Hello,

We equip plate stores and laser-cutting shops with cranes. Our customers keep asking for an electric vacuum lifting beam that hangs on the crane hook and lifts steel plate flat off a stack. We expect to sell 120 a year and can pay about 6,500 euros each.

It will be marked 2000 kg. Plates run from 650 x 1500 mm to 1500 x 3000 mm, 10 mm and thicker, up to 12 mm out of flat, often with scale, water and a little oil on them. One person with hand tools should be able to reset it for another plate size in ten minutes.

EN 13155 applies to the grip: the holding force must be twice the load, and the empty lifter may hang no more than 6 degrees out of level. If the mains fails, the plate must stay up for five minutes, and an alarm must sound without mains. A single accidental touch must never release a plate.

The hook is a DIN 15401 size 1.6. There is 230 V single phase at the crane, but often no compressed air. Sites lie up to 300 m above the sea. From the plate to the hook's seat we can spare 750 mm. The lifter may be 3 m long and weigh 180 kg.

The operator walks along the long edge and steers by hand. At the working setting the controls must lie outside the edge of the widest plate. A grip must take 300 N, pressed down or pulled outwards. People want the handle at different heights, and out of the way in storage. Parked on the floor, the lifter must keep its seals at least 25 mm off the ground.

Please tell us what you propose.

Regards

The designer's answer:

**What the suction has to do**

2000 kg is 19.6 kN. A factor of two asks for 39.2 kN of holding force, and no pump gives more than the atmosphere does, so pad area comes first. I want many pads, because the plates are not flat and each pad has to find its own height. Eight pads on four crossarms give 2.45 kN a pad.

For the full factor at -0.85 bar, each pad needs 4905 N / 0.085 MPa, a sealed diameter of 271 mm, so a pad of about 280. The small plate argues against that. The cabinet keeps the inner arms at least 400 mm from the middle, so four 280 pads in a row would span 1576 mm on a 1500 mm plate. The outer pads would have to be shut off and hang over the edge. Pads of 208 mm span 1360 mm and all seat.

I take the 208 pads, with a sealed diameter of 204. At -0.85 bar each holds 0.085 x 32,690 mm² = 2780 N, and the eight hold 22.2 kN. That is 1.13 times the marked load, so the factor of two fails at 2000 kg and is kept only up to about 1100 kg evenly loaded, or 1030 by the most loaded pad. The customer has to hear this before anything else. The pads must become 280 mm, the outer ones stopped sooner to clear the feet. On plates under 1576 mm the outer four are then shut off and slid clear, which limits those plates to 1000 kg; the buyer must say whether that will do.

With so little margin the vacuum must be deep. Evenly loaded, eight pads let go of 2000 kg at -0.75 bar. The lamp turns green at -0.85, the pump starts at -0.88 and stops at -0.92. An ejector needs compressed air. An oil-sealed vane pump that reaches 2 mbar absolute still gets to about -0.98 bar at 300 m, so I buy one of 8 m³/h. Ideal compression at that flow takes at most 82 W (100 kPa / 2.718 x 0.00222 m³/s). The 370 W motor gives 2.5 N m at 1400 rpm and leaves the rest for oil and friction.

**One beam that is also the tank**

A fixed frame large enough for the long plate would hold its outer pads beyond the short one. So the crossarms slide along one central beam, and the pads slide along the arms. The outer arms reach 1214 mm from the middle, and the pads sit 180 to 330 mm from the centreline. On the outer arms they stop at 280, so that the parking feet can come down past them.

The beam is S355 square tube, 90 x 8. The worst case has the arms at 1214 and 1006 mm. Between its two hangers, 75 mm either side of the middle, the moment is 4.9 kN x (1139 + 931) mm = 10.1 kN m. With the filter port's 24 mm hole taken out of the tension side, the bare tube would see about 203 MPa, or 1.7 against yield, and an 80 mm tube about 280 MPa. A lifting beam must bear twice its load without staying bent, so a 60 x 10 strap of S355, 440 mm long, is welded under the middle. With it the tube sees about 170 MPa at the hole, or 2.1. Where the strap ends, the tube has no hole and sees 8.7 kN m, about 142 MPa.

A separate reservoir would cost money, mass and headroom. With its ends welded shut, the tube holds 54.6 cm² x 246 cm = 13.4 litres. Under a stiff plate of 2000 kg I estimate 2690 N on an inner pad, leaving out the strap's stiffness, and that pad lets go at -0.82 bar. The plate may be lifted at green, and from there the tank can take in 0.027 x 13.4 = 0.36 litres of free air, so five minutes allows a leak of 0.07 l/min. The grip valve is bistable, so a power cut does not vent the pads. A 1.2 Ah battery feeds sounder and lamps at 0.06 A for some 20 hours.

The eye has to sit over the middle of the beam. A pump under it, about 230 mm long, would push the hangers apart and need a heavier crosshead between them. Instead, two hanger plates 140 mm apart straddle the beam and pass up through the cabinet, with the pump on one side of them and the grip valve and most of the switchgear on the other. The eye is a 20 mm bar of hardened 42CrMo4, 68 mm wide inside for the hook. Each M20 leg carries 10.5 kN, or 43 MPa. The bow, which bends over the hook, sees far more; that has to be worked out before release.

**Slides that one person can reset**

Each arm is S355 tube, 40 x 5. A pad at 330 mm carrying 2.8 kN bends it with 2.8 x 280 = 784 N m at the saddle, about 121 MPa. The saddle is a U strap over the beam with the arm through windows in its legs. One M12 set screw on top draws the arm up through its 2 mm of play against the beam and locks both. Two bolted clamp plates would need four screws for the same work. The pad holder is a smaller U round the arm, closed by the stem's bronze bush, with one M8 screw. Twelve screws, half a turn each, free every arm and pad holder.

**Sharing the load over a bent plate**

Each stem moves 15 mm up and 15 mm down. A soft lower spring presses the pad on with 80 to 155 N. All eight together need at most 1240 N, less than the lifter's estimated 1480 N, so its own weight seats every pad. A die spring of 192 N/mm above the holder carries the load and still floats at 2.45 kN; the stem reaches its stop at 2.96 kN. A half ball in a greased bronze socket lets the pad tilt 10 degrees.

The pad plates are aluminium, which saves about 15 kg over steel across the eight. The nitrile lip snaps into a rim groove and can be replaced without screws. Each pad has its own ball valve and inlet screen, and clear-bowl filters under the cabinet catch the scale.

**The handle**

The panel sits 870 mm from the centreline, 120 mm outside the widest plate. The arm turns on a fork and locks every 20 degrees from 10 to 70. A friction joint alone would have to hold the full moment. 300 N at 691 mm plus the handle's own 37 N m make about 245 N m, so I use a 10 mm index plunger at 50 mm radius. It takes 4.9 kN, 62 MPa in shear.

That force twists the fork's root with about 400 N m. A 15 x 36 root would see 195 MPa of shear beside its screw holes and more at them, and S355 yields in shear at 205. The root is therefore 20 x 44, which sees 91 MPa beside the holes. At a hole it sees 163 MPa, if each side of the hole twists as a bar of its own, 16.75 x 20. At that thickness S235 yields in shear at 130 MPa and S355 at 199, so the root is S355. Its screws have low heads, which the arm's tail clears as it swings. Two release buttons in series, set apart, prevent a single touch from dropping a plate.

**Making 120 a year**

The price rules out castings and dies for so few. Frame parts are sawn tube, laser-cut plate and bent flat bar, welded and coated. Saddle windows are milled after bending so that they line up. Bushes, stems, sockets and pad plates are turned; distributors and manifold are sawn bar, drilled in jigs. Only the seal, at 960 a year, gets a mould. Pump, valves, switchgear, die springs and plungers are bought.

The beam is welded, leak tested and coated first. The cabinet's chassis goes on with its equipment, then the inner arms, the outer arms and the end caps that stop them. Pads on their stems go up through the holders, then come the handle, the hoses and the cover. Recoil hoses behind the beam follow the arms, and the handle's cable runs inside its tube. For service the cover lifts off over the eye after four screws, and the battery leaves through a rear hatch.

**Check against the brief**

- Marked load 2000 kg, factor two on grip: **missed**. It is 1.13 at green and 1.23 at pump stop. The 208 mm pads are good for 1030 kg only, on a flat plate; 2000 kg needs 280 mm pads. With the present springs even those keep only 4905 / 2690 = 1.82 on an inner pad. Softer ones can't lift that past 2, so the pads must seal more than 271 mm; how much more has to be worked out with the new springs, then tested.
- Plate sizes: met for the smallest, as the pads close up to 568 x 1360 mm. Of the 280 mm pads only the inner four seat on it, 640 mm across, and carry up to 1000 kg. That leaves 5 mm at each edge, too little to steer by hand, so their inner stops must move in. The largest 10 mm plate overhangs the pads' centres by up to 470 mm, or 506 once the wider outer pads stop 36 mm sooner; its sag is to be tested.
- 12 mm out of flat: met for seating the pads, 15 mm. A stiff plate that stays bent shifts 192 N between pads for every millimetre; 6 mm either way puts 2450 + 1152 = 3600 N on a pad at 2000 kg, past its stop, so carrying one is missed. The die springs must be softer and the stems' travel longer, and the load sharing is to be tested.
- Reset in ten minutes: to be tested.
- Empty tilt: to be tested. I estimate 4 to 5 degrees toward the handle.
- Five minutes without mains: to be tested, against 0.07 l/min. Alarm on battery: met.
- Scale, water and oil: filtered, but the lips' leak on such plates isn't shown and needs the same test.
- No release by one touch: met, two buttons.
- Hook, supply and altitude: met, with a 45 mm hook in a 68 mm eye, a 230 V pump, and -0.98 bar in reach against -0.92.
- Headroom: met, 627 mm, and about 641 with the springs loaded. Softer springs take a little of the 109 left.
- Length: met. 2500 mm over the caps, about 2640 over pads and hoses with the arms right out.
- Mass: estimated at 151 kg, to be weighed; the wider pads add about 9.
- Controls outside the plate: met at the lowest setting, by 95 mm at the upper buttons; from the next one up, buttons reach over the widest plate.
- 300 N at a grip: the plunger has ample margin, 62 MPa against 136 even for S235, and the fork root has 199 / 163 = 1.22 in shear at its screw holes, without help from the bracket behind. To be tested.
- Handle heights: four settings, but only the lowest suits the widest plate. The arm must be longer, unless the buyer wants just one height there. Storage: met, folded in to 520 mm from the centreline.
- Seals off the floor: 34 mm with the pads level, but 16 under a pad that hangs at its full 10 degrees. The lower springs must be shown to keep it within 5, and a 280 mm pad within 3.7, or the feet must drop further.
- Price: not costed; to be done before release. The beam as tank, stock sections and the single mould serve it.

One more weak spot concerns spacing. With the inner pads right in and the outer ones right out, I estimate 2810 N on an inner pad at 2000 kg, again leaving out the strap's stiffness, and that is more than it holds at green. The pads must be spread evenly, and so must 280 mm ones: their 4905 N is only 1.75 times that load. Nothing on the beam ensures it yet; stops that do must be added. The pads also pull 32 mm to one side of their arm, while the saddle reaches only 30 mm to each side, so at full load an arm can roll a little within its play. The saddle must reach out past 32 mm, and then needs a load test too.

**Too weak a hold for 2000 kg**

The wider pads with their moved stops, and the softer springs with longer stem travel, aren't yet in the model that follows. The pads wait for the buyer's word on small plates. The springs have to be worked out with them, from the load that a bent plate may put on one wider pad. Both hold up its release.

design.py (build123d, millimetres) builds the pieces and their assembly, and ends with product, the parts list, where each made piece names the folder of its shop programs. Its other words: bodies: what moves as one, the first standing still; joins: how the copies of a body hold; joints: a tree, each at 0 in the pose drawn; stops: copies that meet at the end of a range; springs: their two ends; cables: drawn only; order: each copy with the way it comes from, and how far; show: about six seconds of the product at work; stands: false if it is held, hung or bolted down; mounted: what a wall, door or bench holds; carries: the load of its use; yearly: how many are made in a year; spec: the ratings, loads, sizes and flows of such a product; drives: what moves each axis; tools: tool points with their payload. Part 1 of 3:

FILE: design.py
"""Vacuum plate lifting beam, marked 2000 kg. X runs along the crossarms toward the handle, Y along the beam."""
from math import cos, degrees, radians, sin, sqrt, tan

from build123d import *


# ---------------------------------------------------------------- sizes
YEARLY = 120
RATED_KG = 2000
GREEN_BAR, PUMP_ON_BAR, PUMP_OFF_BAR = -0.85, -0.88, -0.92  # the switches' settings
G14, G12 = (13.16, 1.337), (20.96, 1.814)  # ISO 228 pipe threads G1/4 and G1/2: diameter, pitch
M3, M4, M5, M6, M8, M10, M12, M14, M20 = (3, 0.5), (4, 0.7), (5, 0.8), (6, 1), (8, 1.25), (10, 1.5), (12, 1.75), (14, 2), (20, 2.5)
M12_FINE, M16_FINE, M22_FINE = (12, 1.5), (16, 1.5), (22, 1)
CLINCH_HOLE = {5: 6.4, 6: 8.7}
PRESS = 0.06  # interference of the bronze bushes

# Crossarms
ARM, ARM_R, ARM_Z = 40, 8, 119
ARM_WALL = 5
INNER_ARM_Y, OUTER_ARM_Y = 445, 1110
INNER_ARM_L, OUTER_ARM_L = 760, 920  # over the plugs
PLUG_T, PLUG_DEEP = 4, 10
SLIDE_PLAY = 1
SADDLE_PLAY = 2  # between arm and beam with the clamp eased: room for two coated EN 10210 tubes at their largest

# Beam, which is also the vacuum reservoir
LENGTH, BEAM, BEAM_R = 2500, 90, 12
BEAM_WALL = 8
BEAM_Z = ARM_Z + ARM / 2 + SADDLE_PLAY + BEAM / 2
BEAM_TOP = BEAM_Z + BEAM / 2
CAP, CAP_T, CAP_R, CAP_SCREW_PITCH = 95, 6, 5, 28
BEAM_END = LENGTH / 2 - CAP_T
END_PLATE, END_PLATE_T, END_PLATE_BEVEL = BEAM - 1, 15, 4  # never proud of an EN 10210 tube that is 1% under size
TUBE_END = BEAM_END - END_PLATE_T
STOP_BLOCK, STOP_BLOCK_T, STOP_BLOCK_AT = 20, 10, (-20, 360)
BOSS_D, BOSS_H, BOSS_SPIGOT_D, BOSS_SPIGOT_L = 34, 18, 24, 3
FILTER_AT, FEED_AT, RESERVOIR_SWITCH_AT = (0, -25), (-12, -125), (0, 35)
LUG_L, LUG_W, LUG_T, LUG_AT = 36, 36, 15, (66, 305)
BEAM_STRAP, DRAIN_CLEAR_D = (60, 440, 10), 20

# Hanger and eye
HANGER_T, HANGER_Y, HANGER_FOOT_W, HANGER_TOP_W = 10, 70, 108, 70
HANGER_LAP, HANGER_H, HANGER_HOLE_D = 28, 261, 40
NOTCH_PLAY, WINDOW_PLAY = 2, 1.6  # for a tube that is 1% over size, and for plate that is 1.3 over
CROSSHEAD_W, CROSSHEAD_T, CROSSHEAD_Z, TENON_W = 60, 20, 456, 40
EYE_D, EYE_R, EYE_Z = 20, 44, 593  # takes a DIN 15401 hook of size 1.6
EYE_LEG, EYE_THREAD_L = 168, 68
COLLAR_L, COLLAR_W, COLLAR_T, COLLAR_Z = 120, 28, 10, 498

# Saddles
SADDLE_W, SADDLE_T, SADDLE_BEND, SADDLE_FOOT_Z = 60, 8, 10, 85
SADDLE_INSIDE = BEAM + 1.5
DOUBLER, DOUBLER_T = (60, 52), 6
SADDLE_H = DOUBLER_T + SADDLE_T
EAR_T, EAR_HOLE_D, EAR_HOLE_X, EAR_HOLE_DOWN = 6, 22, 84, 38
DISTRIBUTOR = (90, 40, 35)
DISTRIBUTOR_Z, DISTRIBUTOR_BORE_Y, DISTRIBUTOR_BORE_Z = -19, 22, 12
DISTRIBUTOR_SCREW_X, DISTRIBUTOR_SCREW_Z = 22, 7

# Pad holders and stems
PAD_X, PAD_X_LEAST, PAD_X_INNER_MOST = 280, 180, 330
PAD_X_OUTER_MOST = PAD_X  # any further out, the pads would lie under the parking feet
HOLDER_W, HOLDER_T, HOLDER_BEND, HOLDER_NOSE, HOLDER_CORNER = 55, 8, 10, 23, 14
BUSH_D, BUSH_HEAD_D, BUSH_HEAD_T = 26, 35, 2
BUSH_FLAT = 12  # from the axis to the flat that the arm is clamped against
STEM_Y = ARM / 2 + BUSH_FLAT
HOLDER_TOP = ARM_Z + ARM / 2 + HOLDER_T
HOLDER_BOTTOM = ARM_Z - ARM / 2 - SLIDE_PLAY - HOLDER_T
STEM_D, STEM_TOP = 15, 222
STEM_PLAY = 0.12  # pressing the bush in takes 0.04 of it
STEM_UP, STEM_DOWN = 15, 15
STEM_FOOT_D, STEM_NECK_D, STEM_RELIEF_D, STEM_RELIEF_L, STEM_THREAD_L = 18, 14, 11, 4, 24
STEM_KEY, STEM_KEY_DEEP = 6, 7  # a hexagon key holds the stem while its nut is turned
LOWER_SEAT_T, UPPER_SEAT_D, UPPER_SEAT_T = 2.5, 32, 3
SLEEVE_D, SLEEVE_BORE = 17.3, 14.2
# The upper spring carries the load. It is a red die spring to JIS B 5012, good for 16 mm and 3070 N, and the stem reaches its stop at 2960 N.
# Under a stiff plate of the rated weight all eight stems float: set as drawn, the inner ones take 2690 N, and the outer ones, where the beam bends down, 2210 N.
UPPER_SPRING_D, UPPER_SPRING_BORE, UPPER_FREE, UPPER_SPRING_L, UPPER_RATE = 35, 17.5, 50, 49.5, 192  # the smallest stock size of this class that bears the load
UPPER_COILS, UPPER_PITCH, UPPER_GAP = 5, 8, 3.6
# The lower spring levels the pad and presses it on with 80 to 155 N, so that the lifter's own weight seats every pad on a plate that is 15 mm out of flat.
LOWER_SPRING_D, LOWER_WIRE, LOWER_COILS, LOWER_FREE = 28, 3, 11, 85
UPPER_SPRING_Z = HOLDER_TOP + BUSH_HEAD_T

# Pads
PAD_D, PLATE_D, PLATE_BOTTOM, PLATE_TOP, PORT_X = 208, 184, 3, 18, 75
RIM_GROOVE_D, RIM_GROOVE_Z, RIM_GROOVE_W = 175, 8, 5
BEAD_D, BEAD_W = 178, 6  # the groove squeezes the seal's bead by a sixth
BUMPER_D, BUMPER_W, BUMPER_T, BUMPER_GAP = 181, 7.5, 1.5, 10
BALL_D, BALL_Z, BALL_PLAY, BALL_MOUTH_D, BALL_TILT = 24, 9, 0.1, 18.2, 10
SOCKET_D, SOCKET_TOP, SOCKET_FLANGE_D, SOCKET_FLANGE_T, SOCKET_PLAY = 30, 20, 36, 3, 0.1
LOWER_SPRING_L = HOLDER_BOTTOM - LOWER_SEAT_T - SOCKET_TOP
PAD_TURN = 30
BALL_CAP_D, BALL_CAP_T, BALL_CAP_PCD = 64, 3, 52
CAP_RING, CAP_RING_DEEP = (38, 1.5), 1.15

# Parking feet
FOOT_X, FOOT_LEAN, FOOT_W, FOOT_T, FOOT_TOP, FOOT_DROP = 413, 10, 50, 6, 155, 120
FOOT_SHOULDER_W, FOOT_TENON_W = 66, 30
FOOT_SLOT, FOOT_SLOT_RELIEF_D = (52.3, 7), 4  # relieved corners leave the slot's ends flat, so that the bar can't wedge
SOLE, SOLE_T, SOLE_R, SOLE_OUT, SOLE_DOWN = (90, 46), 5, 14, 7, 30
FOOT_PIN_D, PLUNGER_PIN_D, PLUNGER_STROKE, PLUNGER_HOLE_D = 5, 6, 6, 7
PLUNGER_PLATE, PLUNGER_PLATE_IN = (45, 22, 8), 15
PLUNGER_L = (ARM - FOOT_T) / 2 - 1
FOOT_PIN_UP = FOOT_DROP + (ARM + FOOT_PIN_D) / 2 / cos(radians(FOOT_LEAN))

# Cabinet
CABINET_L, CABINET_D, CABINET_TOP, SEAM_X = 660, 194, 505, -40
SHEET_T, SHEET_BEND, CHASSIS_T, CHASSIS_BEND = 2, 2, 4, 4
CHAMFER, CROWN_X, FRAME_TOP = 28, -23, 497
FRAME_LAP, FLANGE_W, COVER_PLAY = 12, 24, 0.5
FRONT_X, BACK_X, FLOOR_Z = CABINET_D / 2, -CABINET_D / 2 + CHASSIS_T, BEAM_TOP + CHASSIS_T
COVER_L = CABINET_L - 2 * SHEET_T
FRAME_L = COVER_L - 2 * COVER_PLAY
FRAME_SCREWS = [(side * (FRAME_L / 2 - 15), z) for side in (-1, 1) for z in (275, 435)]
COVER_SCREWS = [(FRONT_X - 15, y) for y in (-260, -90, 90, 260)]
GAUGE_D, GAUGE_AT = 63, (-250, 359)
METER, METER_AT, METER_SCREW_Y = (44, 32), (270, 361), 34
LAMP_D, LAMP_Z = 6, (331, 315)
INLET_AT, PANEL_HOLE_D = (-74, 25), 22.3
ISOLATOR_AT, SOUNDER_AT, GLAND_AT = (25, 420), (140, 440), (61, 105)
EARTH_Z, EARTH_Y = 478, {"inlet": -25, "cover": 100, "pump": 125, "frame": 150}  # one stud on the chassis for each earth wire
INLET_BODY_D, INLET_EARTH_X = 20, -52  # the inlet's earth wire swings out this far, which gives both of its bends room
FRAME_STUD_AT, COVER_STUD_AT = (FRAME_SCREWS[-1][0], 395), (COVER_SCREWS[0][0], 0)
VENT, VENT_PITCH, GRILLE, GRILLE_X, GRILLE_ROWS = (70, 8), 14, (108, 8), 26, 10

# Under the cover
PUMP_Y, PUMP_AXIS_H, PUMP_MOUNT_H, PUMP_FEET = 92, 71, 15, [(x, y) for x in (-56, 56) for y in (87, 177)]  # IEC frame 71 feet
PUMP_Z = FLOOR_Z + PUMP_MOUNT_H + PUMP_AXIS_H
PUMP_INLET_Z = 398
MANIFOLD, MANIFOLD_L, MANIFOLD_AT = 40, 180, (-65, -202.5)
OUTLET_Y = (17.5, 52.5)  # one for each half of the beam
MANIFOLD_SCREWS, VALVE_SCREWS = [(-13, -68), (13, 68)], [(-13, -22), (13, 22)]
VALVE_Y, GAUGE_PORT_Y, SWITCH_PORT_Y, VALVE_H = -17.5, OUTLET_Y[1], -35, 50
RAIL_L, RAIL_T, RAIL_AT, RAIL_SCREW_PITCH = 190, 1, (-205, 420), 150  # EN 60715 top-hat rail 35 x 7.5
BREAKER_Y, CONTACTOR_Y, SUPPLY_Y, RAIL_STOP_Y = -258, -213, -155, (-281, -123.5)
BATTERY, BATTERY_PAD_T, BATTERY_PAD_FITTED = (43, 97, 52), 10, 7
HATCH_W, HATCH_TOP, HATCH_X = 100, 302, -88  # the battery leaves through the back wall
LID, LID_T, LID_SCREW_Y = (184, 77), 3, 82
BATTERY_X = BACK_X - CHASSIS_T + BATTERY_PAD_FITTED + BATTERY[0] / 2
STRAP_T, STRAP_W, STRAP_Z, STRAP_FOOT = 2, 25, 264, 19
STRAP_TAB_W, STRAP_TAB_L = 30, 16
STRAP_SCREW_Y = BATTERY[1] / 2 + STRAP_FOOT - 4
LOCK_WASHER_D, LOCK_WASHER_BORE, LOCK_WASHER_T = 9, 4.4, 1.8  # wedge-locking pairs keep the short screws of rail, strap and lid tight beside the pump
BOARD, BOARD_T, BOARD_Z, BOARD_HOLES, BOARD_SPACER_L = (100, 70), 1.6, 345, (90, 60), 10
BOARD_PLUGS = {"supply": (-34, 21), "contactor": (-34, 8), "valve": (-34, -6), "pad switch": (-34, -20), "battery": (0, -28),
               "sounder": (34, 21), "handle": (34, 8), "front": (34, -6), "reservoir switch": (34, -20)}

# Handle
BRACKET, BRACKET_FLANGE_T, BRACKET_BOSS, BRACKET_H, BRACKET_Z = (130, 50), 12, (54, 44), 31, 184
BRACKET_SCREWS, FORK_SCREW_Y, HANDLE_PAD_T = [(u, v) for u in (-50, 50) for v in (-13, 13)], 10, 12
FORK_X = BEAM / 2 + HANDLE_PAD_T + BRACKET_H
CHEEK_T, CHEEK_TIP, FORK_ROOT_T, FORK_ROOT_H = 6, 82, 20, 44
FORK_BAR, FORK_TAIL_BAR_X = (22, 30, 8), -31
PIVOT, PIVOT_BUSH_D = (158, 195), 16
HANDLE_RISE, HANDLE_FOLD, HANDLE, HANDLE_R, HANDLE_L = 10, 60, 40, 6, 681
HANDLE_WALL, HANDLE_ENTRY, GROMMET_HOLE_D = 3, 124, 14
FRICTION_D, FRICTION_T, DISC_SPRING_H = 38, 1, 2.4  # the disc springs press with 1.1 kN, which only keeps the handle from rattling
INDEX_T, INDEX_CHEEK_T, INDEX_R, INDEX_RIM, INDEX_STEPS = 6, 10, 50, 12, 4  # a plunger locks the handle every 20 degrees
INDEX_PIN_D, INDEX_HOLE_D = 10, 10.2
FORK_BAR_GAP = 1  # the stop bars lie beyond the first and the last hole, so that the plunger finds both
FORK_NEAR, FORK_FAR, CHEEK_TOP = -HANDLE / 2 - FRICTION_T, HANDLE / 2 + INDEX_T + FRICTION_T, HANDLE / 2 + 1  # the cheeks' inner faces and top
CHEEK_BOTTOM = -HANDLE / 2 - FORK_BAR_GAP
HANDLE_TAIL = HANDLE / 2 / sin(radians(HANDLE_FOLD))
HANDLE_TAIL_TIP = HANDLE_TAIL + HANDLE / 2 / tan(radians(HANDLE_FOLD))
HANDLE_LOWEST, HANDLE_HIGHEST = -degrees(FORK_BAR_GAP / CHEEK_TIP), HANDLE_FOLD + degrees(FORK_BAR_GAP / HANDLE_TAIL_TIP)
BOX_W, BOX_H, BOX_DEEP, BOX_CUT, BOX_FACING, BOX_PLATE_T, BOX_BEND = 296, 170, 48, 42, 30, 4, 6
BOX_WALL_H = BOX_DEEP - 2 * BOX_PLATE_T
BUTTON_X, BUTTON_Y, BOX_SCREW_IN = 74, 38, 11
BUTTONS = [(-BUTTON_X, BUTTON_Y), (0, BUTTON_Y), (BUTTON_X, BUTTON_Y), (-BUTTON_X, -BUTTON_Y), (BUTTON_X, -BUTTON_Y)]
BOX_SCREWS = [(side * x, y) for side in (-1, 1) for x, y in ((BUTTON_X, BOX_H / 2 - BOX_SCREW_IN), (BOX_W / 2 - BOX_SCREW_IN, 0), (BUTTON_X, BOX_SCREW_IN - BOX_H / 2))]
GRIP_D, GRIP_BEND, STUB_D = 22, 44, 20
GRIP_WALL, STUB_WALL = 2, 3
GRIP_TIP_X, GRIP_KNEE_X, GRIP_X, GRIP_Y, GRIP_HOLD_Y = 136, 190, 272, 118, 58
GRIP_PATH = [(GRIP_TIP_X, -GRIP_Y), (GRIP_KNEE_X, -GRIP_Y), (GRIP_X, -GRIP_HOLD_Y), (GRIP_X, GRIP_HOLD_Y), (GRIP_KNEE_X, GRIP_Y), (GRIP_TIP_X, GRIP_Y)]

PX, NX, PY, NY, PZ, NZ = (1, 0, 0), (-1, 0, 0), (0, 1, 0), (0, -1, 0), (0, 0, 1), (0, 0, -1)
ON_BASE = (Align.CENTER, Align.CENTER, Align.MIN)
SIDES = (-1, 1)


# ---------------------------------------------------------------- sketch and hole helpers
def rounded_corner(before, corner, after, radius):
    """Start, middle and end of the arc that rounds a corner."""
    a, b = (before - corner).normalized(), (after - corner).normalized()
    half = radians(a.get_angle(b)) / 2
    reach = radius / tan(half)
    return corner + a * reach, corner + (a + b).normalized() * (radius / sin(half) - radius), corner + b * reach


def outline(corners, plane=Plane.XY):
    """A sketch through corners (x, y) or (x, y, radius)."""
    points = [Vector(*c[:2]) for c in corners]
    turns = [rounded_corner(points[k - 1], p, points[(k + 1) % len(points)], c[2]) if len(c) > 2 and c[2] else (p, p, p)
             for k, (p, c) in enumerate(zip(points, corners))]
    with BuildSketch(plane) as sketch:
        with BuildLine():
            for k, (start, middle, end) in enumerate(turns):
                if (start - turns[k - 1][2]).length > 1e-6:
                    Line(turns[k - 1][2], start)
                if (end - start).length > 1e-6:
                    ThreePointArc(start, middle, end)
        make_face()
    return sketch.sketch


def strip_side(line, offset, thickness, bend):
    """The corners of one face of a bent strip, offset to the left of its middle line."""
    points, corners = [Vector(*p) for p in line], []
    for k, p in enumerate(points):
        a = (p - points[k - 1] if k else points[1] - p).normalized()
        b = (points[k + 1] - p).normalized() if k < len(points) - 1 else a
        q = p + Vector(-a.Y - b.Y, a.X + b.X) * (offset / (1 + a.dot(b)))
        turn = a.cross(b).Z
        corners.append((q.X, q.Y, 0 if abs(turn) < 1e-9 else bend if turn * offset > 0 else bend + thickness))
    return corners


def bent_section(line, thickness, bend, plane=Plane.XY):
    """The section of a sheet that is bent along a middle line, with that inside radius."""
    return outline(strip_side(line, -thickness / 2, thickness, bend) + strip_side(line, thickness / 2, thickness, bend)[::-1], plane)


def square_tube(size, wall, radius, plane):
    with BuildSketch(plane) as sketch:
        RectangleRounded(size, size, radius)
        RectangleRounded(size - 2 * wall, size - 2 * wall, radius - wall, mode=Mode.SUBTRACT)
    return sketch.sketch


def hole(at, along, d, depth, **more):
    """A drilled hole; more: sink (countersink diameter) or reamed."""
    return dict(at=at, along=along, d=d, depth=depth, **more)


def tapped(at, along, thread, length, depth=None):
    """A tapped hole; without a depth it goes right through a wall of that length."""
    core = {G14: 11.8, G12: 19, M8: 6.8, M12: 10.2}.get(thread, thread[0] - thread[1])
    return hole(at, along, core, depth or length, thread=thread, length=length, through=depth is None)


def drilled(holes):
    """What the drills, taps and countersinks take out."""
    cuts = []
    for h in holes:
        r, depth = h["d"] / 2, h["depth"]
        side = [(0, -1), (r, -1)]
        if "thread" in h:
            major = h["thread"][0] / 2
            side = [(0, -1), (major, -1)] + ([] if h["through"] else [(major, h["length"]), (r, h["length"])])
            r, depth = (major, depth + 1) if h["through"] else (r, depth)
        if "sink" in h:
            side = [(0, 0), (h["sink"] / 2, 0), (r, h["sink"] / 2 - r)]
        section = outline(side + [(r, depth), (0, depth + 0.6 * r)], Plane.XZ)
        with BuildPart() as cut:
            revolve(section, Axis.Z)
        cuts.append(Plane(h["at"], z_dir=h["along"]) * cut.part)
    return cuts


def at(point, up=PZ, x=None):
    """The place of a piece whose Z axis points along up."""
    return Location(Plane(origin=point, z_dir=up, x_dir=x or (PY if abs(Vector(up).X) > 0.5 else PX)))


def polar(radius, count):
    return [(radius * cos(radians(360 * k / count)), radius * sin(radians(360 * k / count))) for k in range(count)]


# ---------------------------------------------------------------- beam, hanger and eye
BEAM_HOLES = [*[hole((x, y, BEAM / 2), NZ, BOSS_SPIGOT_D, BEAM_WALL + 1) for x, y in (FILTER_AT, FEED_AT)],
              tapped((*RESERVOIR_SWITCH_AT, BEAM / 2), NZ, G14, BEAM_WALL),
              tapped((0, 0, -BEAM / 2), PZ, G14, BEAM_WALL)]  # reservoir ports and drain
CAP_SCREWS = [(side * CAP_SCREW_PITCH / 2, 0) for side in SIDES]
END_PLATE_HOLES = [tapped((x, y, END_PLATE_T), NZ, M6, 8, 10.5) for x, y in CAP_SCREWS]
END_CAP_HOLES = [hole((x, y, CAP_T), NZ, 6.6, CAP_T + 1, sink=13.5) for x, y in CAP_SCREWS]
LUG_HOLES = [hole((LUG_AT[0] - BEAM / 2, 0, LUG_T), NZ, 6.6, LUG_T + 1)]
HANDLE_PAD_HOLES = [tapped((u, v, HANDLE_PAD_T), NZ, M8, HANDLE_PAD_T) for u, v in BRACKET_SCREWS]


def make_beam():
    with BuildPart() as beam:
        extrude(square_tube(BEAM, BEAM_WALL, BEAM_R, Plane.XZ), TUBE_END, both=True)
        add(drilled(BEAM_HOLES), mode=Mode.SUBTRACT)
    return beam.part


def make_beam_strap():
    """Welded under the beam's middle, it makes up for the port holes in the top; the drain plug sits in its hole."""
    with BuildPart() as strap:
        Box(*BEAM_STRAP, align=ON_BASE)
        Hole(DRAIN_CLEAR_D / 2)
    return strap.part


def make_end_plate():
    """Butts on the tube's sawn end and seals the reservoir; its tapped holes are blind."""
    with BuildPart() as plate:
        with BuildSketch():
            RectangleRounded(END_PLATE, END_PLATE, BEAM_R)
        extrude(amount=END_PLATE_T)
        chamfer(plate.edges().group_by(Axis.Z)[0], END_PLATE_BEVEL)  # the weld that fills this groove, and is ground flush, isn't drawn
        add(drilled(END_PLATE_HOLES), mode=Mode.SUBTRACT)
    return plate.part


def make_end_cap():
    """Stands proud of the beam, so that no saddle slides off."""
    with BuildPart() as cap:
        with BuildSketch():
            RectangleRounded(CAP, CAP, CAP_R)
        extrude(amount=CAP_T)
        add(drilled(END_CAP_HOLES), mode=Mode.SUBTRACT)
    return cap.part


def make_stop_block():
    with BuildPart() as block:
        with BuildSketch():
            RectangleRounded(STOP_BLOCK, STOP_BLOCK, 2)
        extrude(amount=STOP_BLOCK_T)
    return block.part


def make_port_boss():
    outer, spigot, bore = BOSS_D / 2, BOSS_SPIGOT_D / 2 - 0.1, G12[0] / 2
    with BuildPart() as boss:  # G1/2 through
        revolve(outline([(bore, -BOSS_SPIGOT_L), (spigot, -BOSS_SPIGOT_L), (spigot, 0), (outer, 0), (outer, BOSS_H - 1), (outer - 1, BOSS_H), (bore, BOSS_H)], Plane.XZ), Axis.Z)
    return boss.part


def make_cabinet_lug():
    with BuildPart() as lug:
        extrude(outline([(0, -LUG_W / 2), (LUG_L, -LUG_W / 2, 8), (LUG_L, LUG_W / 2, 8), (0, LUG_W / 2)]), LUG_T, dir=PZ)
        add(drilled(LUG_HOLES), mode=Mode.SUBTRACT)
    return lug.part


def make_handle_pad():
    """Takes the handle's screws, so that none enters the reservoir."""
    with BuildPart() as pad:
        with BuildSketch():
            RectangleRounded(*BRACKET, 4)
        extrude(amount=HANDLE_PAD_T)
        add(drilled(HANDLE_PAD_HOLES), mode=Mode.SUBTRACT)
    return pad.part


def make_hanger_plate():
    """Straddles the beam and leads the load into its webs, past the cabinet. The crosshead's tenon bears on the window's upper edge."""
    foot, top, notch = HANGER_FOOT_W / 2, HANGER_TOP_W / 2, (BEAM + NOTCH_PLAY) / 2
    half = [(notch, 0, BEAM_R), (notch, -HANGER_LAP), (foot, -HANGER_LAP, 3), (foot, 30, 50), (top, HANGER_H, 10)]
    with BuildPart() as plate:
        extrude(outline(half + [(-x, *rest) for x, *rest in half[::-1]]), HANGER_T, dir=PZ)
        with BuildSketch():
            with Locations((0, CROSSHEAD_Z + CROSSHEAD_T - BEAM_TOP)):
                Rectangle(TENON_W + 0.8, CROSSHEAD_T + WINDOW_PLAY, align=(Align.CENTER, Align.MAX))
            with Locations((0, PUMP_INLET_Z - BEAM_TOP)):
                Circle(HANGER_HOLE_D / 2)
        extrude(amount=HANGER_T, mode=Mode.SUBTRACT)
    return plate.part


def make_crosshead():
    with BuildPart() as head:
        with BuildSketch():
            Rectangle(CROSSHEAD_W, 2 * HANGER_Y)
            Rectangle(TENON_W, 2 * (HANGER_Y + HANGER_T))
            with Locations((0, -EYE_R), (0, EYE_R)):
                Circle(EYE_D / 2 + 0.5, mode=Mode.SUBTRACT)
        extrude(amount=CROSSHEAD_T)
    return head.part


def make_eye():
    """A U-bolt with M20 ends, hardened and tempered."""
    with BuildPart() as eye:
        with BuildLine(Plane.YZ) as path:
            Line((-EYE_R, -EYE_LEG), (-EYE_R, 0))
            ThreePointArc((-EYE_R, 0), (0, EYE_R), (EYE_R, 0))
            Line((EYE_R, 0), (EYE_R, -EYE_LEG))
        with BuildSketch(Plane((0, -EYE_R, -EYE_LEG))):
            Circle(EYE_D / 2)
        sweep(path=path.line)
    return eye.part


def make_eye_collar():
    """Closes the slot by which the cover passes over the eye."""
    with BuildPart() as collar:
        with BuildSketch():
            SlotOverall(COLLAR_L, COLLAR_W, rotation=90)
            with Locations((0, -EYE_R), (0, EYE_R)):
                Circle(EYE_D / 2 - 0.25, mode=Mode.SUBTRACT)
        extrude(amount=COLLAR_T)
    return collar.part


# ---------------------------------------------------------------- crossarms and saddles
SADDLE_LEG_X = (SADDLE_INSIDE + SADDLE_T) / 2
SADDLE_LINE = [(-SADDLE_LEG_X, SADDLE_FOOT_Z - BEAM_TOP), (-SADDLE_LEG_X, SADDLE_H - SADDLE_T / 2),
               (SADDLE_LEG_X, SADDLE_H - SADDLE_T / 2), (SADDLE_LEG_X, SADDLE_FOOT_Z - BEAM_TOP)]
SADDLE_WINDOW, SADDLE_WINDOW_Z = ARM + SLIDE_PLAY + 0.5, ARM_Z + (SLIDE_PLAY + 0.5) / 2 - BEAM_TOP
SADDLE_HOLES, DOUBLER_HOLES = [tapped((0, 0, SADDLE_H), NZ, M12, SADDLE_T)], [tapped((0, 0, DOUBLER_T), NZ, M12, DOUBLER_T)]
STOP_SCREW_OFF = (HOLDER_W + 8.5) / 2  # the head of an M5 cap screw is 8.5 across
FOOT_SLOT_OFF = (ARM - ARM_WALL) / 2 * tan(radians(FOOT_LEAN))
DISTRIBUTOR_HOLES = [*[tapped((side * DISTRIBUTOR[0] / 2, DISTRIBUTOR_BORE_Y, DISTRIBUTOR_BORE_Z), (-side, 0, 0), G14, 12, 15) for side in SIDES],
                     *[hole((side * DISTRIBUTOR[0] / 2, DISTRIBUTOR_BORE_Y, DISTRIBUTOR_BORE_Z), (-side, 0, 0), 8, DISTRIBUTOR[0] / 2 - 3) for side in SIDES],
                     tapped((0, DISTRIBUTOR[1], DISTRIBUTOR_BORE_Z), NY, G14, 12, 21),
                     *[hole((side * DISTRIBUTOR_SCREW_X, DISTRIBUTOR[1], DISTRIBUTOR_SCREW_Z - DISTRIBUTOR_Z), NY, 5.5, DISTRIBUTOR[1] + 1) for side in SIDES]]


def arm_holes(pad_most):
    """For the distributor and for the screws that stop the pad holders"""
    return [*[tapped((side * DISTRIBUTOR_SCREW_X, ARM / 2, DISTRIBUTOR_SCREW_Z), NY, M5, ARM_WALL) for side in SIDES],
            *[tapped((side * x, 0, -ARM / 2), PZ, M5, ARM_WALL) for side in SIDES for x in (PAD_X_LEAST - STOP_SCREW_OFF, pad_most + STOP_SCREW_OFF)]]


INNER_ARM_HOLES = arm_holes(PAD_X_INNER_MOST)
OUTER_ARM_HOLES = arm_holes(PAD_X_OUTER_MOST) + [tapped((side * FOOT_X, ARM / 2, 0), NY, M12_FINE, ARM_WALL) for side in SIDES]


def make_saddle():
    """Straddles the beam and carries the crossarm in its two windows."""
    with BuildPart() as saddle:
        extrude(bent_section(SADDLE_LINE, SADDLE_T, SADDLE_BEND, Plane.XZ), SADDLE_W / 2, both=True)
        with BuildSketch(Plane.YZ):
            with Locations((0, SADDLE_WINDOW_Z)):
                RectangleRounded(SADDLE_WINDOW, SADDLE_WINDOW, ARM_R)
        extrude(amount=BEAM, both=True, mode=Mode.SUBTRACT)
        add(drilled(SADDLE_HOLES), mode=Mode.SUBTRACT)
    return saddle.part


def make_saddle_doubler():
    """Welded all round under the saddle's top, which hangs on the set screw; it also gives that screw a full diameter of thread."""
    with BuildPart() as doubler:
        with BuildSketch():
            RectangleRounded(*DOUBLER, 4)
        extrude(amount=DOUBLER_T)
        add(drilled(DOUBLER_HOLES), mode=Mode.SUBTRACT)
    return doubler.part


def make_saddle_ear():
    """Stiffens the saddle's corner; its origin is the middle of the saddle's top."""
    leg = SADDLE_INSIDE / 2 + SADDLE_T
    with BuildPart() as ear:
        extrude(outline([(28, 0), (leg, 0, SADDLE_BEND + SADDLE_T), (leg, -100), (leg + 4, -100), (120, -39, 24), (66, 6, 30), (32, 6, 5)]), EAR_T, dir=PZ)
        with Locations((EAR_HOLE_X, -EAR_HOLE_DOWN, EAR_T)):
            Hole(EAR_HOLE_D / 2)
    return ear.part


def make_inner_arm():
    with BuildPart() as arm:
        extrude(square_tube(ARM, ARM_WALL, ARM_R, Plane.YZ), INNER_ARM_L / 2 - PLUG_T, both=True)
        add(drilled(INNER_ARM_HOLES), mode=Mode.SUBTRACT)
    return arm.part


def make_outer_arm():
    with BuildPart() as arm:
        extrude(square_tube(ARM, ARM_WALL, ARM_R, Plane.YZ), OUTER_ARM_L / 2 - PLUG_T, both=True)
        for wall in SIDES:  # the upper and lower slots are staggered, so that the feet splay
            with BuildSketch():
                with Locations(*[(side * (FOOT_X - wall * FOOT_SLOT_OFF), 0) for side in SIDES]):
                    Rectangle(*FOOT_SLOT)
                    with GridLocations(FOOT_SLOT[0] - FOOT_SLOT_RELIEF_D, FOOT_SLOT[1], 2, 2):
                        Circle(FOOT_SLOT_RELIEF_D / 2)
            extrude(amount=wall * ARM, mode=Mode.SUBTRACT)
        add(drilled(OUTER_ARM_HOLES), mode=Mode.SUBTRACT)
    return arm.part


def make_distributor():
    """Feeds an arm's two pads; it lies between the saddle's legs, and so keeps the arm centred."""
    with BuildPart() as block:
        Box(*DISTRIBUTOR, align=(Align.CENTER, Align.MIN, Align.MIN))
        for cut in drilled(DISTRIBUTOR_HOLES):
            add(cut, mode=Mode.SUBTRACT)
    return block.part


# ---------------------------------------------------------------- holders, stems and pads
HOLDER_WEB_Y, HOLDER_TIP_Y = -(ARM + HOLDER_T) / 2 - (HOLDER_BEND - ARM_R), STEM_Y + HOLDER_NOSE
HOLDER_LINE = [(HOLDER_TIP_Y, HOLDER_TOP - HOLDER_T / 2 - ARM_Z), (HOLDER_WEB_Y, HOLDER_TOP - HOLDER_T / 2 - ARM_Z),
               (HOLDER_WEB_Y, HOLDER_BOTTOM + HOLDER_T / 2 - ARM_Z), (HOLDER_TIP_Y, HOLDER_BOTTOM + HOLDER_T / 2 - ARM_Z)]
HOLDER_HOLES = [tapped((0, HOLDER_WEB_Y - HOLDER_T / 2, 0), PY, M8, HOLDER_T),
                hole((0, STEM_Y, HOLDER_TOP - ARM_Z), NZ, BUSH_D, HOLDER_TOP - HOLDER_BOTTOM + 2, reamed=True)]
BUSH_L, SLEEVE_L = HOLDER_TOP - HOLDER_BOTTOM, UPPER_SPRING_L - STEM_DOWN
BUSH_FLAT_L = BUSH_L - 2 * HOLDER_T - 2
STEM_L, STEM_SHOULDER, STEM_STEP = STEM_TOP - BALL_Z, HOLDER_BOTTOM - LOWER_SEAT_T - STEM_UP - BALL_Z, UPPER_SPRING_Z + STEM_DOWN - 1 - BALL_Z
STEM_HOLES = [hole((0, 0, STEM_L), NZ, STEM_KEY, STEM_KEY_DEEP + 3)]
BALL_R, BALL_UNDER, STEM_NECK_TOP = (BALL_D - BALL_PLAY) / 2, 0.5, 13
STEM_NECK_Z = sqrt(BALL_R ** 2 - (STEM_NECK_D / 2) ** 2)
BALL_MOUTH_Z = BALL_Z + sqrt(BALL_D ** 2 - BALL_MOUTH_D ** 2) / 2
BALL_CAP_TOP, CAP_RING_D = PLATE_BOTTOM + BALL_CAP_T, CAP_RING[0] + 2 * CAP_RING[1]
SOCKET_SHOULDER = BALL_CAP_TOP + SOCKET_FLANGE_T
PAD_PLATE_HOLES = [*[tapped((side * PORT_X, 0, PLATE_TOP), NZ, G14, PLATE_TOP - PLATE_BOTTOM) for side in SIDES],
                   *[tapped((x, y, BALL_CAP_TOP), PZ, M3, 6.5, 8) for x, y in polar(BALL_CAP_PCD / 2, 3)]]
BALL_CAP_HOLES = [hole((x, y, 0), PZ, 3.4, BALL_CAP_T + 1, sink=6.8) for x, y in polar(BALL_CAP_PCD / 2, 3)]


def make_holder():
    with BuildPart() as holder:
        extrude(bent_section(HOLDER_LINE, HOLDER_T, HOLDER_BEND, Plane.YZ), HOLDER_W / 2, both=True)
        fillet(holder.edges().filter_by(Axis.Z).group_by(Axis.Y)[-1], HOLDER_CORNER)
        add(drilled(HOLDER_HOLES), mode=Mode.SUBTRACT)
    return holder.part


def make_guide_bush():
    """Closes the holder round the arm, which bears on its flat, and guides the stem; its head seats the upper spring."""
    bore, seat, head = STEM_D / 2, (BUSH_D + PRESS) / 2, BUSH_HEAD_D / 2
    with BuildPart() as bush:
        revolve(outline([(bore + 0.5, -BUSH_L), (seat - 0.5, -BUSH_L), (seat, 1.5 - BUSH_L), (seat, 0), (head, 0), (head, BUSH_HEAD_T),
                         (bore, BUSH_HEAD_T), (bore, 0.5 - BUSH_L)], Plane.XZ), Axis.Z)
        with Locations((0, -BUSH_FLAT, -BUSH_L / 2)):
            Box(BUSH_D, BUSH_D, BUSH_FLAT_L, align=(Align.CENTER, Align.MAX, Align.CENTER), mode=Mode.SUBTRACT)
    return bush.part


def make_stem():
    """Half ball, neck, spring guide, running length and an M14 end that passes freely through the bush; its origin is the ball's centre."""
    neck, foot, shank, relief, thread = STEM_NECK_D / 2, STEM_FOOT_D / 2, (STEM_D - STEM_PLAY) / 2, STEM_RELIEF_D / 2, M14[0] / 2
    relief_top = STEM_L - STEM_THREAD_L
    with BuildPart() as stem:
        with BuildSketch(Plane.XZ):
            with BuildLine():
                RadiusArc((BALL_R, 0), (neck, STEM_NECK_Z), -BALL_R)
                Polyline((neck, STEM_NECK_Z), (neck, STEM_NECK_TOP), (foot, STEM_NECK_TOP + 6), (foot, STEM_SHOULDER), (shank, STEM_SHOULDER),
                         (shank, STEM_STEP - 1.5), (thread, STEM_STEP), (thread, relief_top - STEM_RELIEF_L), (relief, relief_top - STEM_RELIEF_L), (relief, relief_top),
                         (thread, relief_top), (thread, STEM_L - 1.5), (thread - 1.5, STEM_L), (0, STEM_L), (0, -BALL_UNDER), (BALL_R, -BALL_UNDER), (BALL_R, 0))
            make_face()
        revolve(axis=Axis.Z)
        add(drilled(STEM_HOLES), mode=Mode.SUBTRACT)
        with BuildSketch(Plane.XY.offset(STEM_L)):
            RegularPolygon(STEM_KEY / 2 + 0.05, 6, major_radius=False)
        extrude(amount=-STEM_KEY_DEEP, mode=Mode.SUBTRACT)
    return stem.part


def make_upper_spring():
    """Coiled from flat wire; the gap between its coils ends square at the ground ends"""
    middle, start = (UPPER_SPRING_D + UPPER_SPRING_BORE) / 4, (UPPER_SPRING_L - UPPER_COILS * UPPER_PITCH) / 2
    with BuildPart() as spring:
        Cylinder(UPPER_SPRING_D / 2, UPPER_SPRING_L, align=ON_BASE)
        Hole(UPPER_SPRING_BORE / 2)
        with BuildLine() as turn:
            Helix(UPPER_PITCH, UPPER_PITCH, middle, center=(0, 0, start))
        with BuildSketch(Plane.XZ):
            with Locations((middle, start)):
                Rectangle(middle, UPPER_GAP)
        gap = sweep(path=turn.line, is_frenet=True, mode=Mode.PRIVATE)
        for k in range(UPPER_COILS):
            add(Pos(0, 0, k * UPPER_PITCH) * gap, mode=Mode.SUBTRACT)
    return spring.part


def make_upper_spring_seat():
    """Its sleeve guides the die spring, and lands on the bush before the spring is overloaded."""
    bore, sleeve, flange = SLEEVE_BORE / 2, SLEEVE_D / 2, UPPER_SEAT_D / 2
    with BuildPart() as seat:
        revolve(outline([(bore, -SLEEVE_L), (sleeve - 0.2, -SLEEVE_L), (sleeve, 0.6 - SLEEVE_L), (sleeve, 0), (flange, 0), (flange, UPPER_SEAT_T), (bore, UPPER_SEAT_T)], Plane.XZ), Axis.Z)
    return seat.part


def make_lower_spring():
    with BuildPart() as spring:
        Cylinder(LOWER_SPRING_D / 2, LOWER_SPRING_L, align=ON_BASE)
        Hole(LOWER_SPRING_D / 2 - LOWER_WIRE)
    return spring.part


def make_pad_plate():
    """Its origin lies in the plane of the lip. The ball's socket goes in from below"""
    rim, groove, bore, recess, cap = PLATE_D / 2, RIM_GROOVE_D / 2, SOCKET_D / 2, SOCKET_FLANGE_D / 2 + 0.2, BALL_CAP_D / 2 + 0.2
    with BuildPart() as plate:
        revolve(outline([(bore, SOCKET_SHOULDER + 0.5), (bore, PLATE_TOP), (rim, PLATE_TOP), (rim, RIM_GROOVE_Z + RIM_GROOVE_W), (groove, RIM_GROOVE_Z + RIM_GROOVE_W),
                         (groove, RIM_GROOVE_Z), (rim, RIM_GROOVE_Z), (rim, PLATE_BOTTOM + 1), (rim - 1, PLATE_BOTTOM), (cap, PLATE_BOTTOM), (cap, BALL_CAP_TOP),
                         (CAP_RING_D / 2, BALL_CAP_TOP), (CAP_RING_D / 2, BALL_CAP_TOP + CAP_RING_DEEP), (recess, BALL_CAP_TOP + CAP_RING_DEEP),
                         (recess, SOCKET_SHOULDER), (bore + 0.5, SOCKET_SHOULDER)], Plane.XZ), Axis.Z)
        add(drilled(PAD_PLATE_HOLES), mode=Mode.SUBTRACT)
    return plate.part


def make_ball_socket():
    """The pad hangs on its flange, and the lower spring stands on its top. It is packed with waterproof grease, which keeps scale and water out."""
    ball, mouth, body, flange = BALL_D / 2, BALL_MOUTH_D / 2, (SOCKET_D - SOCKET_PLAY) / 2, SOCKET_FLANGE_D / 2
    with BuildPart() as socket:
        with BuildSketch(Plane.XZ):
            with BuildLine():
                RadiusArc((ball, BALL_Z), (mouth, BALL_MOUTH_Z), -ball)
                Polyline((mouth, BALL_MOUTH_Z), (mouth, SOCKET_TOP), (body - 0.5, SOCKET_TOP), (body, SOCKET_TOP - 0.5), (body, SOCKET_SHOULDER), (flange, SOCKET_SHOULDER),
                         (flange, BALL_CAP_TOP), (ball + 0.5, BALL_CAP_TOP), (ball, BALL_CAP_TOP + 0.5), (ball, BALL_Z))
            make_face()
        revolve(axis=Axis.Z)
    return socket.part


def make_ball_cap():
    with BuildPart() as cap:
        Cylinder(BALL_CAP_D / 2, BALL_CAP_T, align=ON_BASE)
        add(drilled(BALL_CAP_HOLES), mode=Mode.SUBTRACT)
    return cap.part


SEAL_RIM, SEAL_LIP = PLATE_D / 2, PAD_D / 2
BEAD_LOW, BEAD_HIGH = RIM_GROOVE_Z, RIM_GROOVE_Z + BEAD_W
SEAL_TOP = [(BEAD_D / 2, BEAD_HIGH), (SEAL_RIM, BEAD_HIGH), (SEAL_RIM, PLATE_TOP), (SEAL_RIM + 3, PLATE_TOP, 2), (SEAL_RIM + 4.5, 9.5, 8), (SEAL_LIP, 1.5)]
SEAL_UNDERSIDE = [(SEAL_LIP, 0), (SEAL_LIP - 2, 0), (SEAL_RIM + 4, 6, 0.5), (SEAL_RIM + 3.5, PLATE_BOTTOM), (SEAL_RIM, PLATE_BOTTOM),
                  (SEAL_RIM, BEAD_LOW), (BEAD_D / 2, BEAD_LOW)]


def make_seal():
    """A flared lip, on a band that holds by its bead in the plate's groove."""
    with BuildPart() as seal:
        revolve(outline(SEAL_TOP + SEAL_UNDERSIDE, Plane.XZ), Axis.Z)
    return seal.part


def make_bumper():
    """Glued under the plate's rim, it bears the suction and grips the work; its gap leads the vacuum out to the lip."""
    with BuildPart() as bumper:
        with BuildSketch():
            Circle(BUMPER_D / 2)
            Circle(BUMPER_D / 2 - BUMPER_W, mode=Mode.SUBTRACT)
            Rectangle(BUMPER_GAP, BUMPER_D, align=(Align.CENTER, Align.MIN), mode=Mode.SUBTRACT)
        extrude(amount=BUMPER_T)
    return bumper.part


# ---------------------------------------------------------------- parking feet
def leaning(across, along):
    """A point of the foot bar, in the arm's directions: outward and up."""
    lean = radians(FOOT_LEAN)
    return across * cos(lean) - along * sin(lean), across * sin(lean) + along * cos(lean)


FOOT_BAR_HOLES = [*[hole((*leaning(0, up), FOOT_T), NZ, PLUNGER_HOLE_D, FOOT_T + 1) for up in (0, FOOT_DROP)],
                  hole((*leaning(0, FOOT_PIN_UP), FOOT_T), NZ, FOOT_PIN_D, FOOT_T + 1)]
PLUNGER_PLATE_HOLES = [tapped((0, 0, 0), PZ, M12_FINE, PLUNGER_PLATE[2])]


def make_foot_bar():
    """Its origin is the plunger's axis when the foot is raised."""
    root, half = ARM / 2 * tan(radians(FOOT_LEAN)), FOOT_W / 2 / cos(radians(FOOT_LEAN))
    edges = [[(*leaning(side * FOOT_W / 2, FOOT_TOP), 10), (root + side * half, -ARM / 2), (root + side * FOOT_SHOULDER_W / 2, -ARM / 2),
              (root + side * FOOT_SHOULDER_W / 2, -SOLE_DOWN), (SOLE_OUT + side * FOOT_TENON_W / 2, -SOLE_DOWN),
              (SOLE_OUT + side * FOOT_TENON_W / 2, 1 - SOLE_DOWN - SOLE_T)] for side in SIDES]
    with BuildPart() as bar:
        extrude(outline(edges[0] + edges[1][::-1]), FOOT_T, dir=PZ)
        add(drilled(FOOT_BAR_HOLES), mode=Mode.SUBTRACT)
    return bar.part


def make_plunger_plate():
    """Welded into the arm's open end; it lengthens the plunger's thread."""
    with BuildPart() as plate:
        with Locations((-PLUNGER_PLATE_IN, 0, 0)):
            Box(*PLUNGER_PLATE, align=(Align.MIN, Align.CENTER, Align.MIN))
        add(drilled(PLUNGER_PLATE_HOLES), mode=Mode.SUBTRACT)
    return plate.part


def make_foot_sole():
    with BuildPart() as sole:
        with BuildSketch():
            RectangleRounded(*SOLE, SOLE_R)
            Rectangle(FOOT_TENON_W + 0.4, FOOT_T + 0.4, mode=Mode.SUBTRACT)
        extrude(amount=SOLE_T)
    return sole.part


# ---------------------------------------------------------------- cabinet; its sheets have their origin on the floor under the beam's middle
CHASSIS_LINE = [(FRONT_X - CHASSIS_T, FLOOR_Z - CHASSIS_T / 2), (BACK_X - CHASSIS_T / 2, FLOOR_Z - CHASSIS_T / 2), (BACK_X - CHASSIS_T / 2, FRAME_TOP)]
BOARD_SCREWS = [(u * BOARD_HOLES[0] / 2, v * BOARD_HOLES[1] / 2) for u in SIDES for v in SIDES]
RAIL_SCREWS = [(RAIL_AT[0] + side * RAIL_SCREW_PITCH / 2, RAIL_AT[1]) for side in SIDES]
LUGS = [(u * LUG_AT[0], v * LUG_AT[1]) for u in SIDES for v in SIDES]
CHASSIS_HOLES = [*[tapped((MANIFOLD_AT[0] + x, MANIFOLD_AT[1] + y, FLOOR_Z), NZ, M4, CHASSIS_T) for x, y in MANIFOLD_SCREWS],
                 *[tapped((BACK_X, y, z), NX, M4, CHASSIS_T) for y, z in [*RAIL_SCREWS, *[(side * y, STRAP_Z) for side in SIDES for y in (STRAP_SCREW_Y, LID_SCREW_Y)]]],
                 *[tapped((BACK_X, y, EARTH_Z), NX, M5, CHASSIS_T) for y in EARTH_Y.values()],
                 *[hole((BACK_X, u, BOARD_Z + v), NX, 3.4, CHASSIS_T + 1) for u, v in BOARD_SCREWS]]
FRAME_LINE = [(side * (FRAME_L - SHEET_T) / 2, z) for side, z in ((-1, FLOOR_Z), (-1, FRAME_TOP - SHEET_T / 2), (1, FRAME_TOP - SHEET_T / 2), (1, FLOOR_Z))]
FRAME_FLANGE_Z = (FLOOR_Z + 10, FRAME_TOP - 50)
COVER_OUTSIDE = [(FRONT_X - FLANGE_W, FLOOR_Z), (FRONT_X, FLOOR_Z), (FRONT_X, CABINET_TOP - CHAMFER), (FRONT_X - CHAMFER, CABINET_TOP),
                 (CROWN_X, CABINET_TOP), (SEAM_X, FRAME_TOP + SHEET_T)]
COVER_LINE = [c[:2] for c in strip_side(COVER_OUTSIDE, SHEET_T / 2, SHEET_T, SHEET_BEND)]


def chassis_floor_openings():
    """In X and Y"""
    with BuildSketch() as openings:
        RectangleRounded(HANGER_FOOT_W + 4, 2 * (HANGER_Y + HANGER_T + 8), 4)
        with Locations(FEED_AT):
            Circle(BOSS_D / 2 + 8)
        with Locations(*[(MANIFOLD_AT[0], MANIFOLD_AT[1] + y) for y in OUTLET_Y]):
            Circle(10.5)
        with Locations(*[(x, PUMP_Y + y) for x, y in PUMP_FEET]):
            Circle(3.3)
        with Locations(*LUGS):
            Circle(CLINCH_HOLE[6] / 2)
        with Locations(*COVER_SCREWS):
            Circle(2.75)
        with Locations(GLAND_AT):
            Circle(6.25)
    return openings.sketch


def chassis_back_openings():
    """In Y and Z. The pump's warm air leaves by the slots"""
    with BuildSketch() as openings:
        with Locations(ISOLATOR_AT, SOUNDER_AT):
            Circle(PANEL_HOLE_D / 2)
        with Locations(*FRAME_SCREWS):
            Circle(2.75)
        with Locations((262, PUMP_Z), (178, PUMP_Z)):
            with GridLocations(0, VENT_PITCH, 1, 8):
                SlotOverall(*VENT)
        with Locations((235, 445)):
            with GridLocations(0, VENT_PITCH, 1, 5):
                SlotOverall(*VENT)
    return openings.sketch


def cover_front_openings():
    """In Y and Z."""
    with BuildSketch() as openings:
        with Locations(GAUGE_AT):
            Circle(GAUGE_D / 2 + 0.5)
        with Locations(METER_AT):
            RectangleRounded(METER[0] + 0.6, METER[1] + 0.6, 5)
            with Locations((-METER_SCREW_Y, 0), (METER_SCREW_Y, 0)):
                Circle(1.7)
        with Locations(*[(METER_AT[0], z) for z in LAMP_Z]):
            Circle(LAMP_D / 2 + 0.1)
    return openings.sketch


def make_chassis():
    """Floor and back wall, which carry all that the cabinet holds."""
    with BuildPart() as chassis:
        extrude(bent_section(CHASSIS_LINE, CHASSIS_T, CHASSIS_BEND, Plane.XZ), FRAME_L / 2, both=True)
        extrude(Plane.XY.offset(FLOOR_Z) * chassis_floor_openings(), CHASSIS_T, dir=NZ, mode=Mode.SUBTRACT)
        extrude(Plane.YZ.offset(BACK_X) * chassis_back_openings(), CHASSIS_T, dir=NX, mode=Mode.SUBTRACT)
        with Locations((HATCH_X, 0, HATCH_TOP)):  # runs on through the bend, so that the battery slides out on the floor
            Box(CABINET_D, HATCH_W, CABINET_TOP, align=(Align.MAX, Align.CENTER, Align.MAX), mode=Mode.SUBTRACT)
        add(drilled(CHASSIS_HOLES), mode=Mode.SUBTRACT)
    return chassis.part

def make_rear_frame():
    """Top and ends behind the seam; the cover laps over it."""
    end, relief = FRAME_L / 2, 2 * SHEET_T + SHEET_BEND
    with BuildPart() as frame:
        extrude(bent_section(FRAME_LINE, SHEET_T, SHEET_BEND, Plane.YZ.offset(BACK_X)), SEAM_X + FRAME_LAP - BACK_X, dir=PX)
        with Locations((BACK_X, 0, FLOOR_Z)):
            Box(relief, CABINET_L, FRAME_FLANGE_Z[1] + SHEET_T - FLOOR_Z, align=(Align.MIN, Align.CENTER, Align.MIN), mode=Mode.SUBTRACT)
        for side in SIDES:  # flanges for the screws
            line = [(BACK_X + 2 * relief, side * (end - SHEET_T / 2)), (BACK_X + SHEET_T / 2, side * (end - SHEET_T / 2)), (BACK_X + SHEET_T / 2, side * (end - FLANGE_W))]
            extrude(bent_section(line, SHEET_T, SHEET_BEND, Plane.XY.offset(FRAME_FLANGE_Z[0])), FRAME_FLANGE_Z[1] - FRAME_FLANGE_Z[0], dir=PZ)
        with BuildSketch(Plane.YZ.offset(BACK_X)):
            with Locations(*FRAME_SCREWS):
                Circle(CLINCH_HOLE[5] / 2)
            with Locations(FRAME_STUD_AT):
                Circle(M5[0] / 2)
        extrude(amount=SHEET_T, mode=Mode.SUBTRACT)
        with Locations((*INLET_AT, FRAME_TOP)):
            Hole(PANEL_HOLE_D / 2, SHEET_T)
    return frame.part


def make_cover():
    """Front, chamfer and top in one sheet; it lifts off over the eye."""
    with BuildPart() as cover:
        extrude(bent_section(COVER_LINE, SHEET_T, SHEET_BEND, Plane.XZ), COVER_L / 2, both=True)
        extrude(Plane.YZ.offset(FRONT_X) * cover_front_openings(), SHEET_T, dir=NX, mode=Mode.SUBTRACT)
        with BuildSketch(Plane.XY.offset(CABINET_TOP)):
            SlotOverall(COLLAR_L + 1, COLLAR_W + 1, rotation=90)
        extrude(amount=-SHEET_T, mode=Mode.SUBTRACT)
        with Locations(*[(x, y, FLOOR_Z + SHEET_T) for x, y in COVER_SCREWS]):
            Hole(CLINCH_HOLE[5] / 2, SHEET_T)
        with Locations((*COVER_STUD_AT, FLOOR_Z + SHEET_T)):
            Hole(M5[0] / 2, SHEET_T)
    return cover.part


def make_cover_end():
    skirt = BEAM_TOP + 1
    with BuildPart() as end:
        extrude(outline([(SEAM_X, skirt), (FRONT_X, skirt, 2), *[(*c, SHEET_T + SHEET_BEND) for c in COVER_OUTSIDE[2:-1]], COVER_OUTSIDE[-1]]), SHEET_T, dir=PZ)
    return end.part


def make_vent_end():
    """The cover's other end: the pump's fan stands behind its slots, and draws cool air through them."""
    with BuildPart() as end:
        add(make_cover_end())
        with BuildSketch():
            with Locations((GRILLE_X, PUMP_Z)):
                with GridLocations(0, VENT_PITCH, 1, GRILLE_ROWS):
                    SlotOverall(*GRILLE)
        extrude(amount=SHEET_T, mode=Mode.SUBTRACT)
    return end.part


MANIFOLD_HOLES = [*[tapped((0, side * MANIFOLD_L / 2, MANIFOLD / 2), (0, -side, 0), G14, 12, 15) for side in SIDES],
                  *[hole((0, side * MANIFOLD_L / 2, MANIFOLD / 2), (0, -side, 0), 10, MANIFOLD_L / 2 + 1) for side in SIDES],
                  *[tapped((0, y, 0), PZ, G14, 12, MANIFOLD / 2 + 1) for y in OUTLET_Y],
                  tapped((0, GAUGE_PORT_Y, MANIFOLD), NZ, G14, 12, MANIFOLD / 2 + 1),
                  tapped((MANIFOLD / 2, SWITCH_PORT_Y, MANIFOLD / 2), NX, G14, 12, MANIFOLD / 2 + 1),
                  hole((0, VALVE_Y, MANIFOLD), NZ, 11, MANIFOLD / 2),
                  *[tapped((x, VALVE_Y + y, MANIFOLD), NZ, M5, 12, 14) for x, y in VALVE_SCREWS],
                  *[hole((x, y, MANIFOLD), NZ, 4.5, MANIFOLD + 1) for x, y in MANIFOLD_SCREWS]]


def make_manifold():
    """One gallery joins the grip valve to the two line filters, the gauge and the pad-side switch."""
    with BuildPart() as block:
        Box(MANIFOLD, MANIFOLD_L, MANIFOLD, align=ON_BASE)
        for cut in drilled(MANIFOLD_HOLES):
            add(cut, mode=Mode.SUBTRACT)
    return block.part


STRAP_LEG_Y, STRAP_FRONT = BATTERY[1] / 2 + 2 + STRAP_T / 2, BATTERY_X - BACK_X + (BATTERY[0] + STRAP_T) / 2
STRAP_LINE = [(-STRAP_LEG_Y - STRAP_FOOT, STRAP_T / 2), (-STRAP_LEG_Y, STRAP_T / 2), (-STRAP_LEG_Y, STRAP_FRONT),
              (STRAP_LEG_Y, STRAP_FRONT), (STRAP_LEG_Y, STRAP_T / 2), (STRAP_LEG_Y + STRAP_FOOT, STRAP_T / 2)]

STRAP_TAB_UP = FLOOR_Z + BATTERY[2] + 0.3 - STRAP_Z + STRAP_T / 2


def make_battery_strap():
    """The pocket into which the lid's pad presses the battery; a tab reaches over the battery's top."""
    with BuildPart() as strap:
        extrude(bent_section(STRAP_LINE, STRAP_T, SHEET_BEND, Plane.XZ), STRAP_W / 2, both=True)
        extrude(bent_section([(0, STRAP_FRONT), (STRAP_TAB_UP, STRAP_FRONT), (STRAP_TAB_UP, STRAP_FRONT - STRAP_TAB_L)], STRAP_T, SHEET_BEND, Plane.YZ), STRAP_TAB_W / 2, both=True)
        with Locations((-STRAP_SCREW_Y, 0, STRAP_T), (STRAP_SCREW_Y, 0, STRAP_T)):
            Hole(2.25, STRAP_T)
    return strap.part


def make_battery_lid():
    """Its origin is the middle of its lower edge."""
    with BuildPart() as lid:
        with BuildSketch():
            RectangleRounded(*LID, 6, align=(Align.CENTER, Align.MIN))
            with Locations(*[(side * LID_SCREW_Y, STRAP_Z - BEAM_TOP) for side in SIDES]):
                Circle(2.25, mode=Mode.SUBTRACT)
            with Locations(*[(side * STRAP_SCREW_Y, STRAP_Z - BEAM_TOP) for side in SIDES]):
                Circle(3, mode=Mode.SUBTRACT)  # clears the tips of the strap's screws
        extrude(amount=LID_T)
    return lid.part


def make_alarm_board():
    """Battery charger, pump latch, grip memory, power watch, lamp resistors and coil diodes."""
    with BuildPart() as board:
        with BuildSketch():
            Rectangle(*BOARD)
            with Locations(*BOARD_SCREWS):
                Circle(1.6, mode=Mode.SUBTRACT)
        extrude(amount=BOARD_T)
    return board.part


# ---------------------------------------------------------------- handle
BRACKET_HOLES = [*[hole((u, v, BRACKET_FLANGE_T), NZ, 9, BRACKET_FLANGE_T + 1) for u, v in BRACKET_SCREWS],
                 *[tapped((side * FORK_SCREW_Y, 0, BRACKET_H), NZ, M10, 23, 26) for side in SIDES]]
FORK_ROOT_HOLES = [hole((side * FORK_SCREW_Y, 0, FORK_ROOT_T), NZ, 10.5, FORK_ROOT_T + 1) for side in SIDES]
HANDLE_ARM_HOLES = [hole((0, -HANDLE / 2, 0), PY, PIVOT_BUSH_D, HANDLE + 2, reamed=True),
                    hole((HANDLE_ENTRY, HANDLE / 2, 0), NY, GROMMET_HOLE_D, HANDLE_WALL + 1)]
HANDLE_MITRE = BOX_FACING - HANDLE_RISE
BOX_HALF = [(0, -BOX_H / 2), (BOX_W / 2 - BOX_CUT, -BOX_H / 2), (BOX_W / 2, BOX_CUT - BOX_H / 2), (BOX_W / 2, BOX_H / 2 - BOX_CUT), (BOX_W / 2 - BOX_CUT, BOX_H / 2), (0, BOX_H / 2)]
BOX_WALL_LINE = [c[:2] for c in strip_side(BOX_HALF, BOX_PLATE_T / 2, BOX_PLATE_T, BOX_BEND)]
BOX_OUTLINE = [(side * x, side * y, BOX_PLATE_T + BOX_BEND) for side in SIDES for x, y in BOX_HALF[1:-1]]
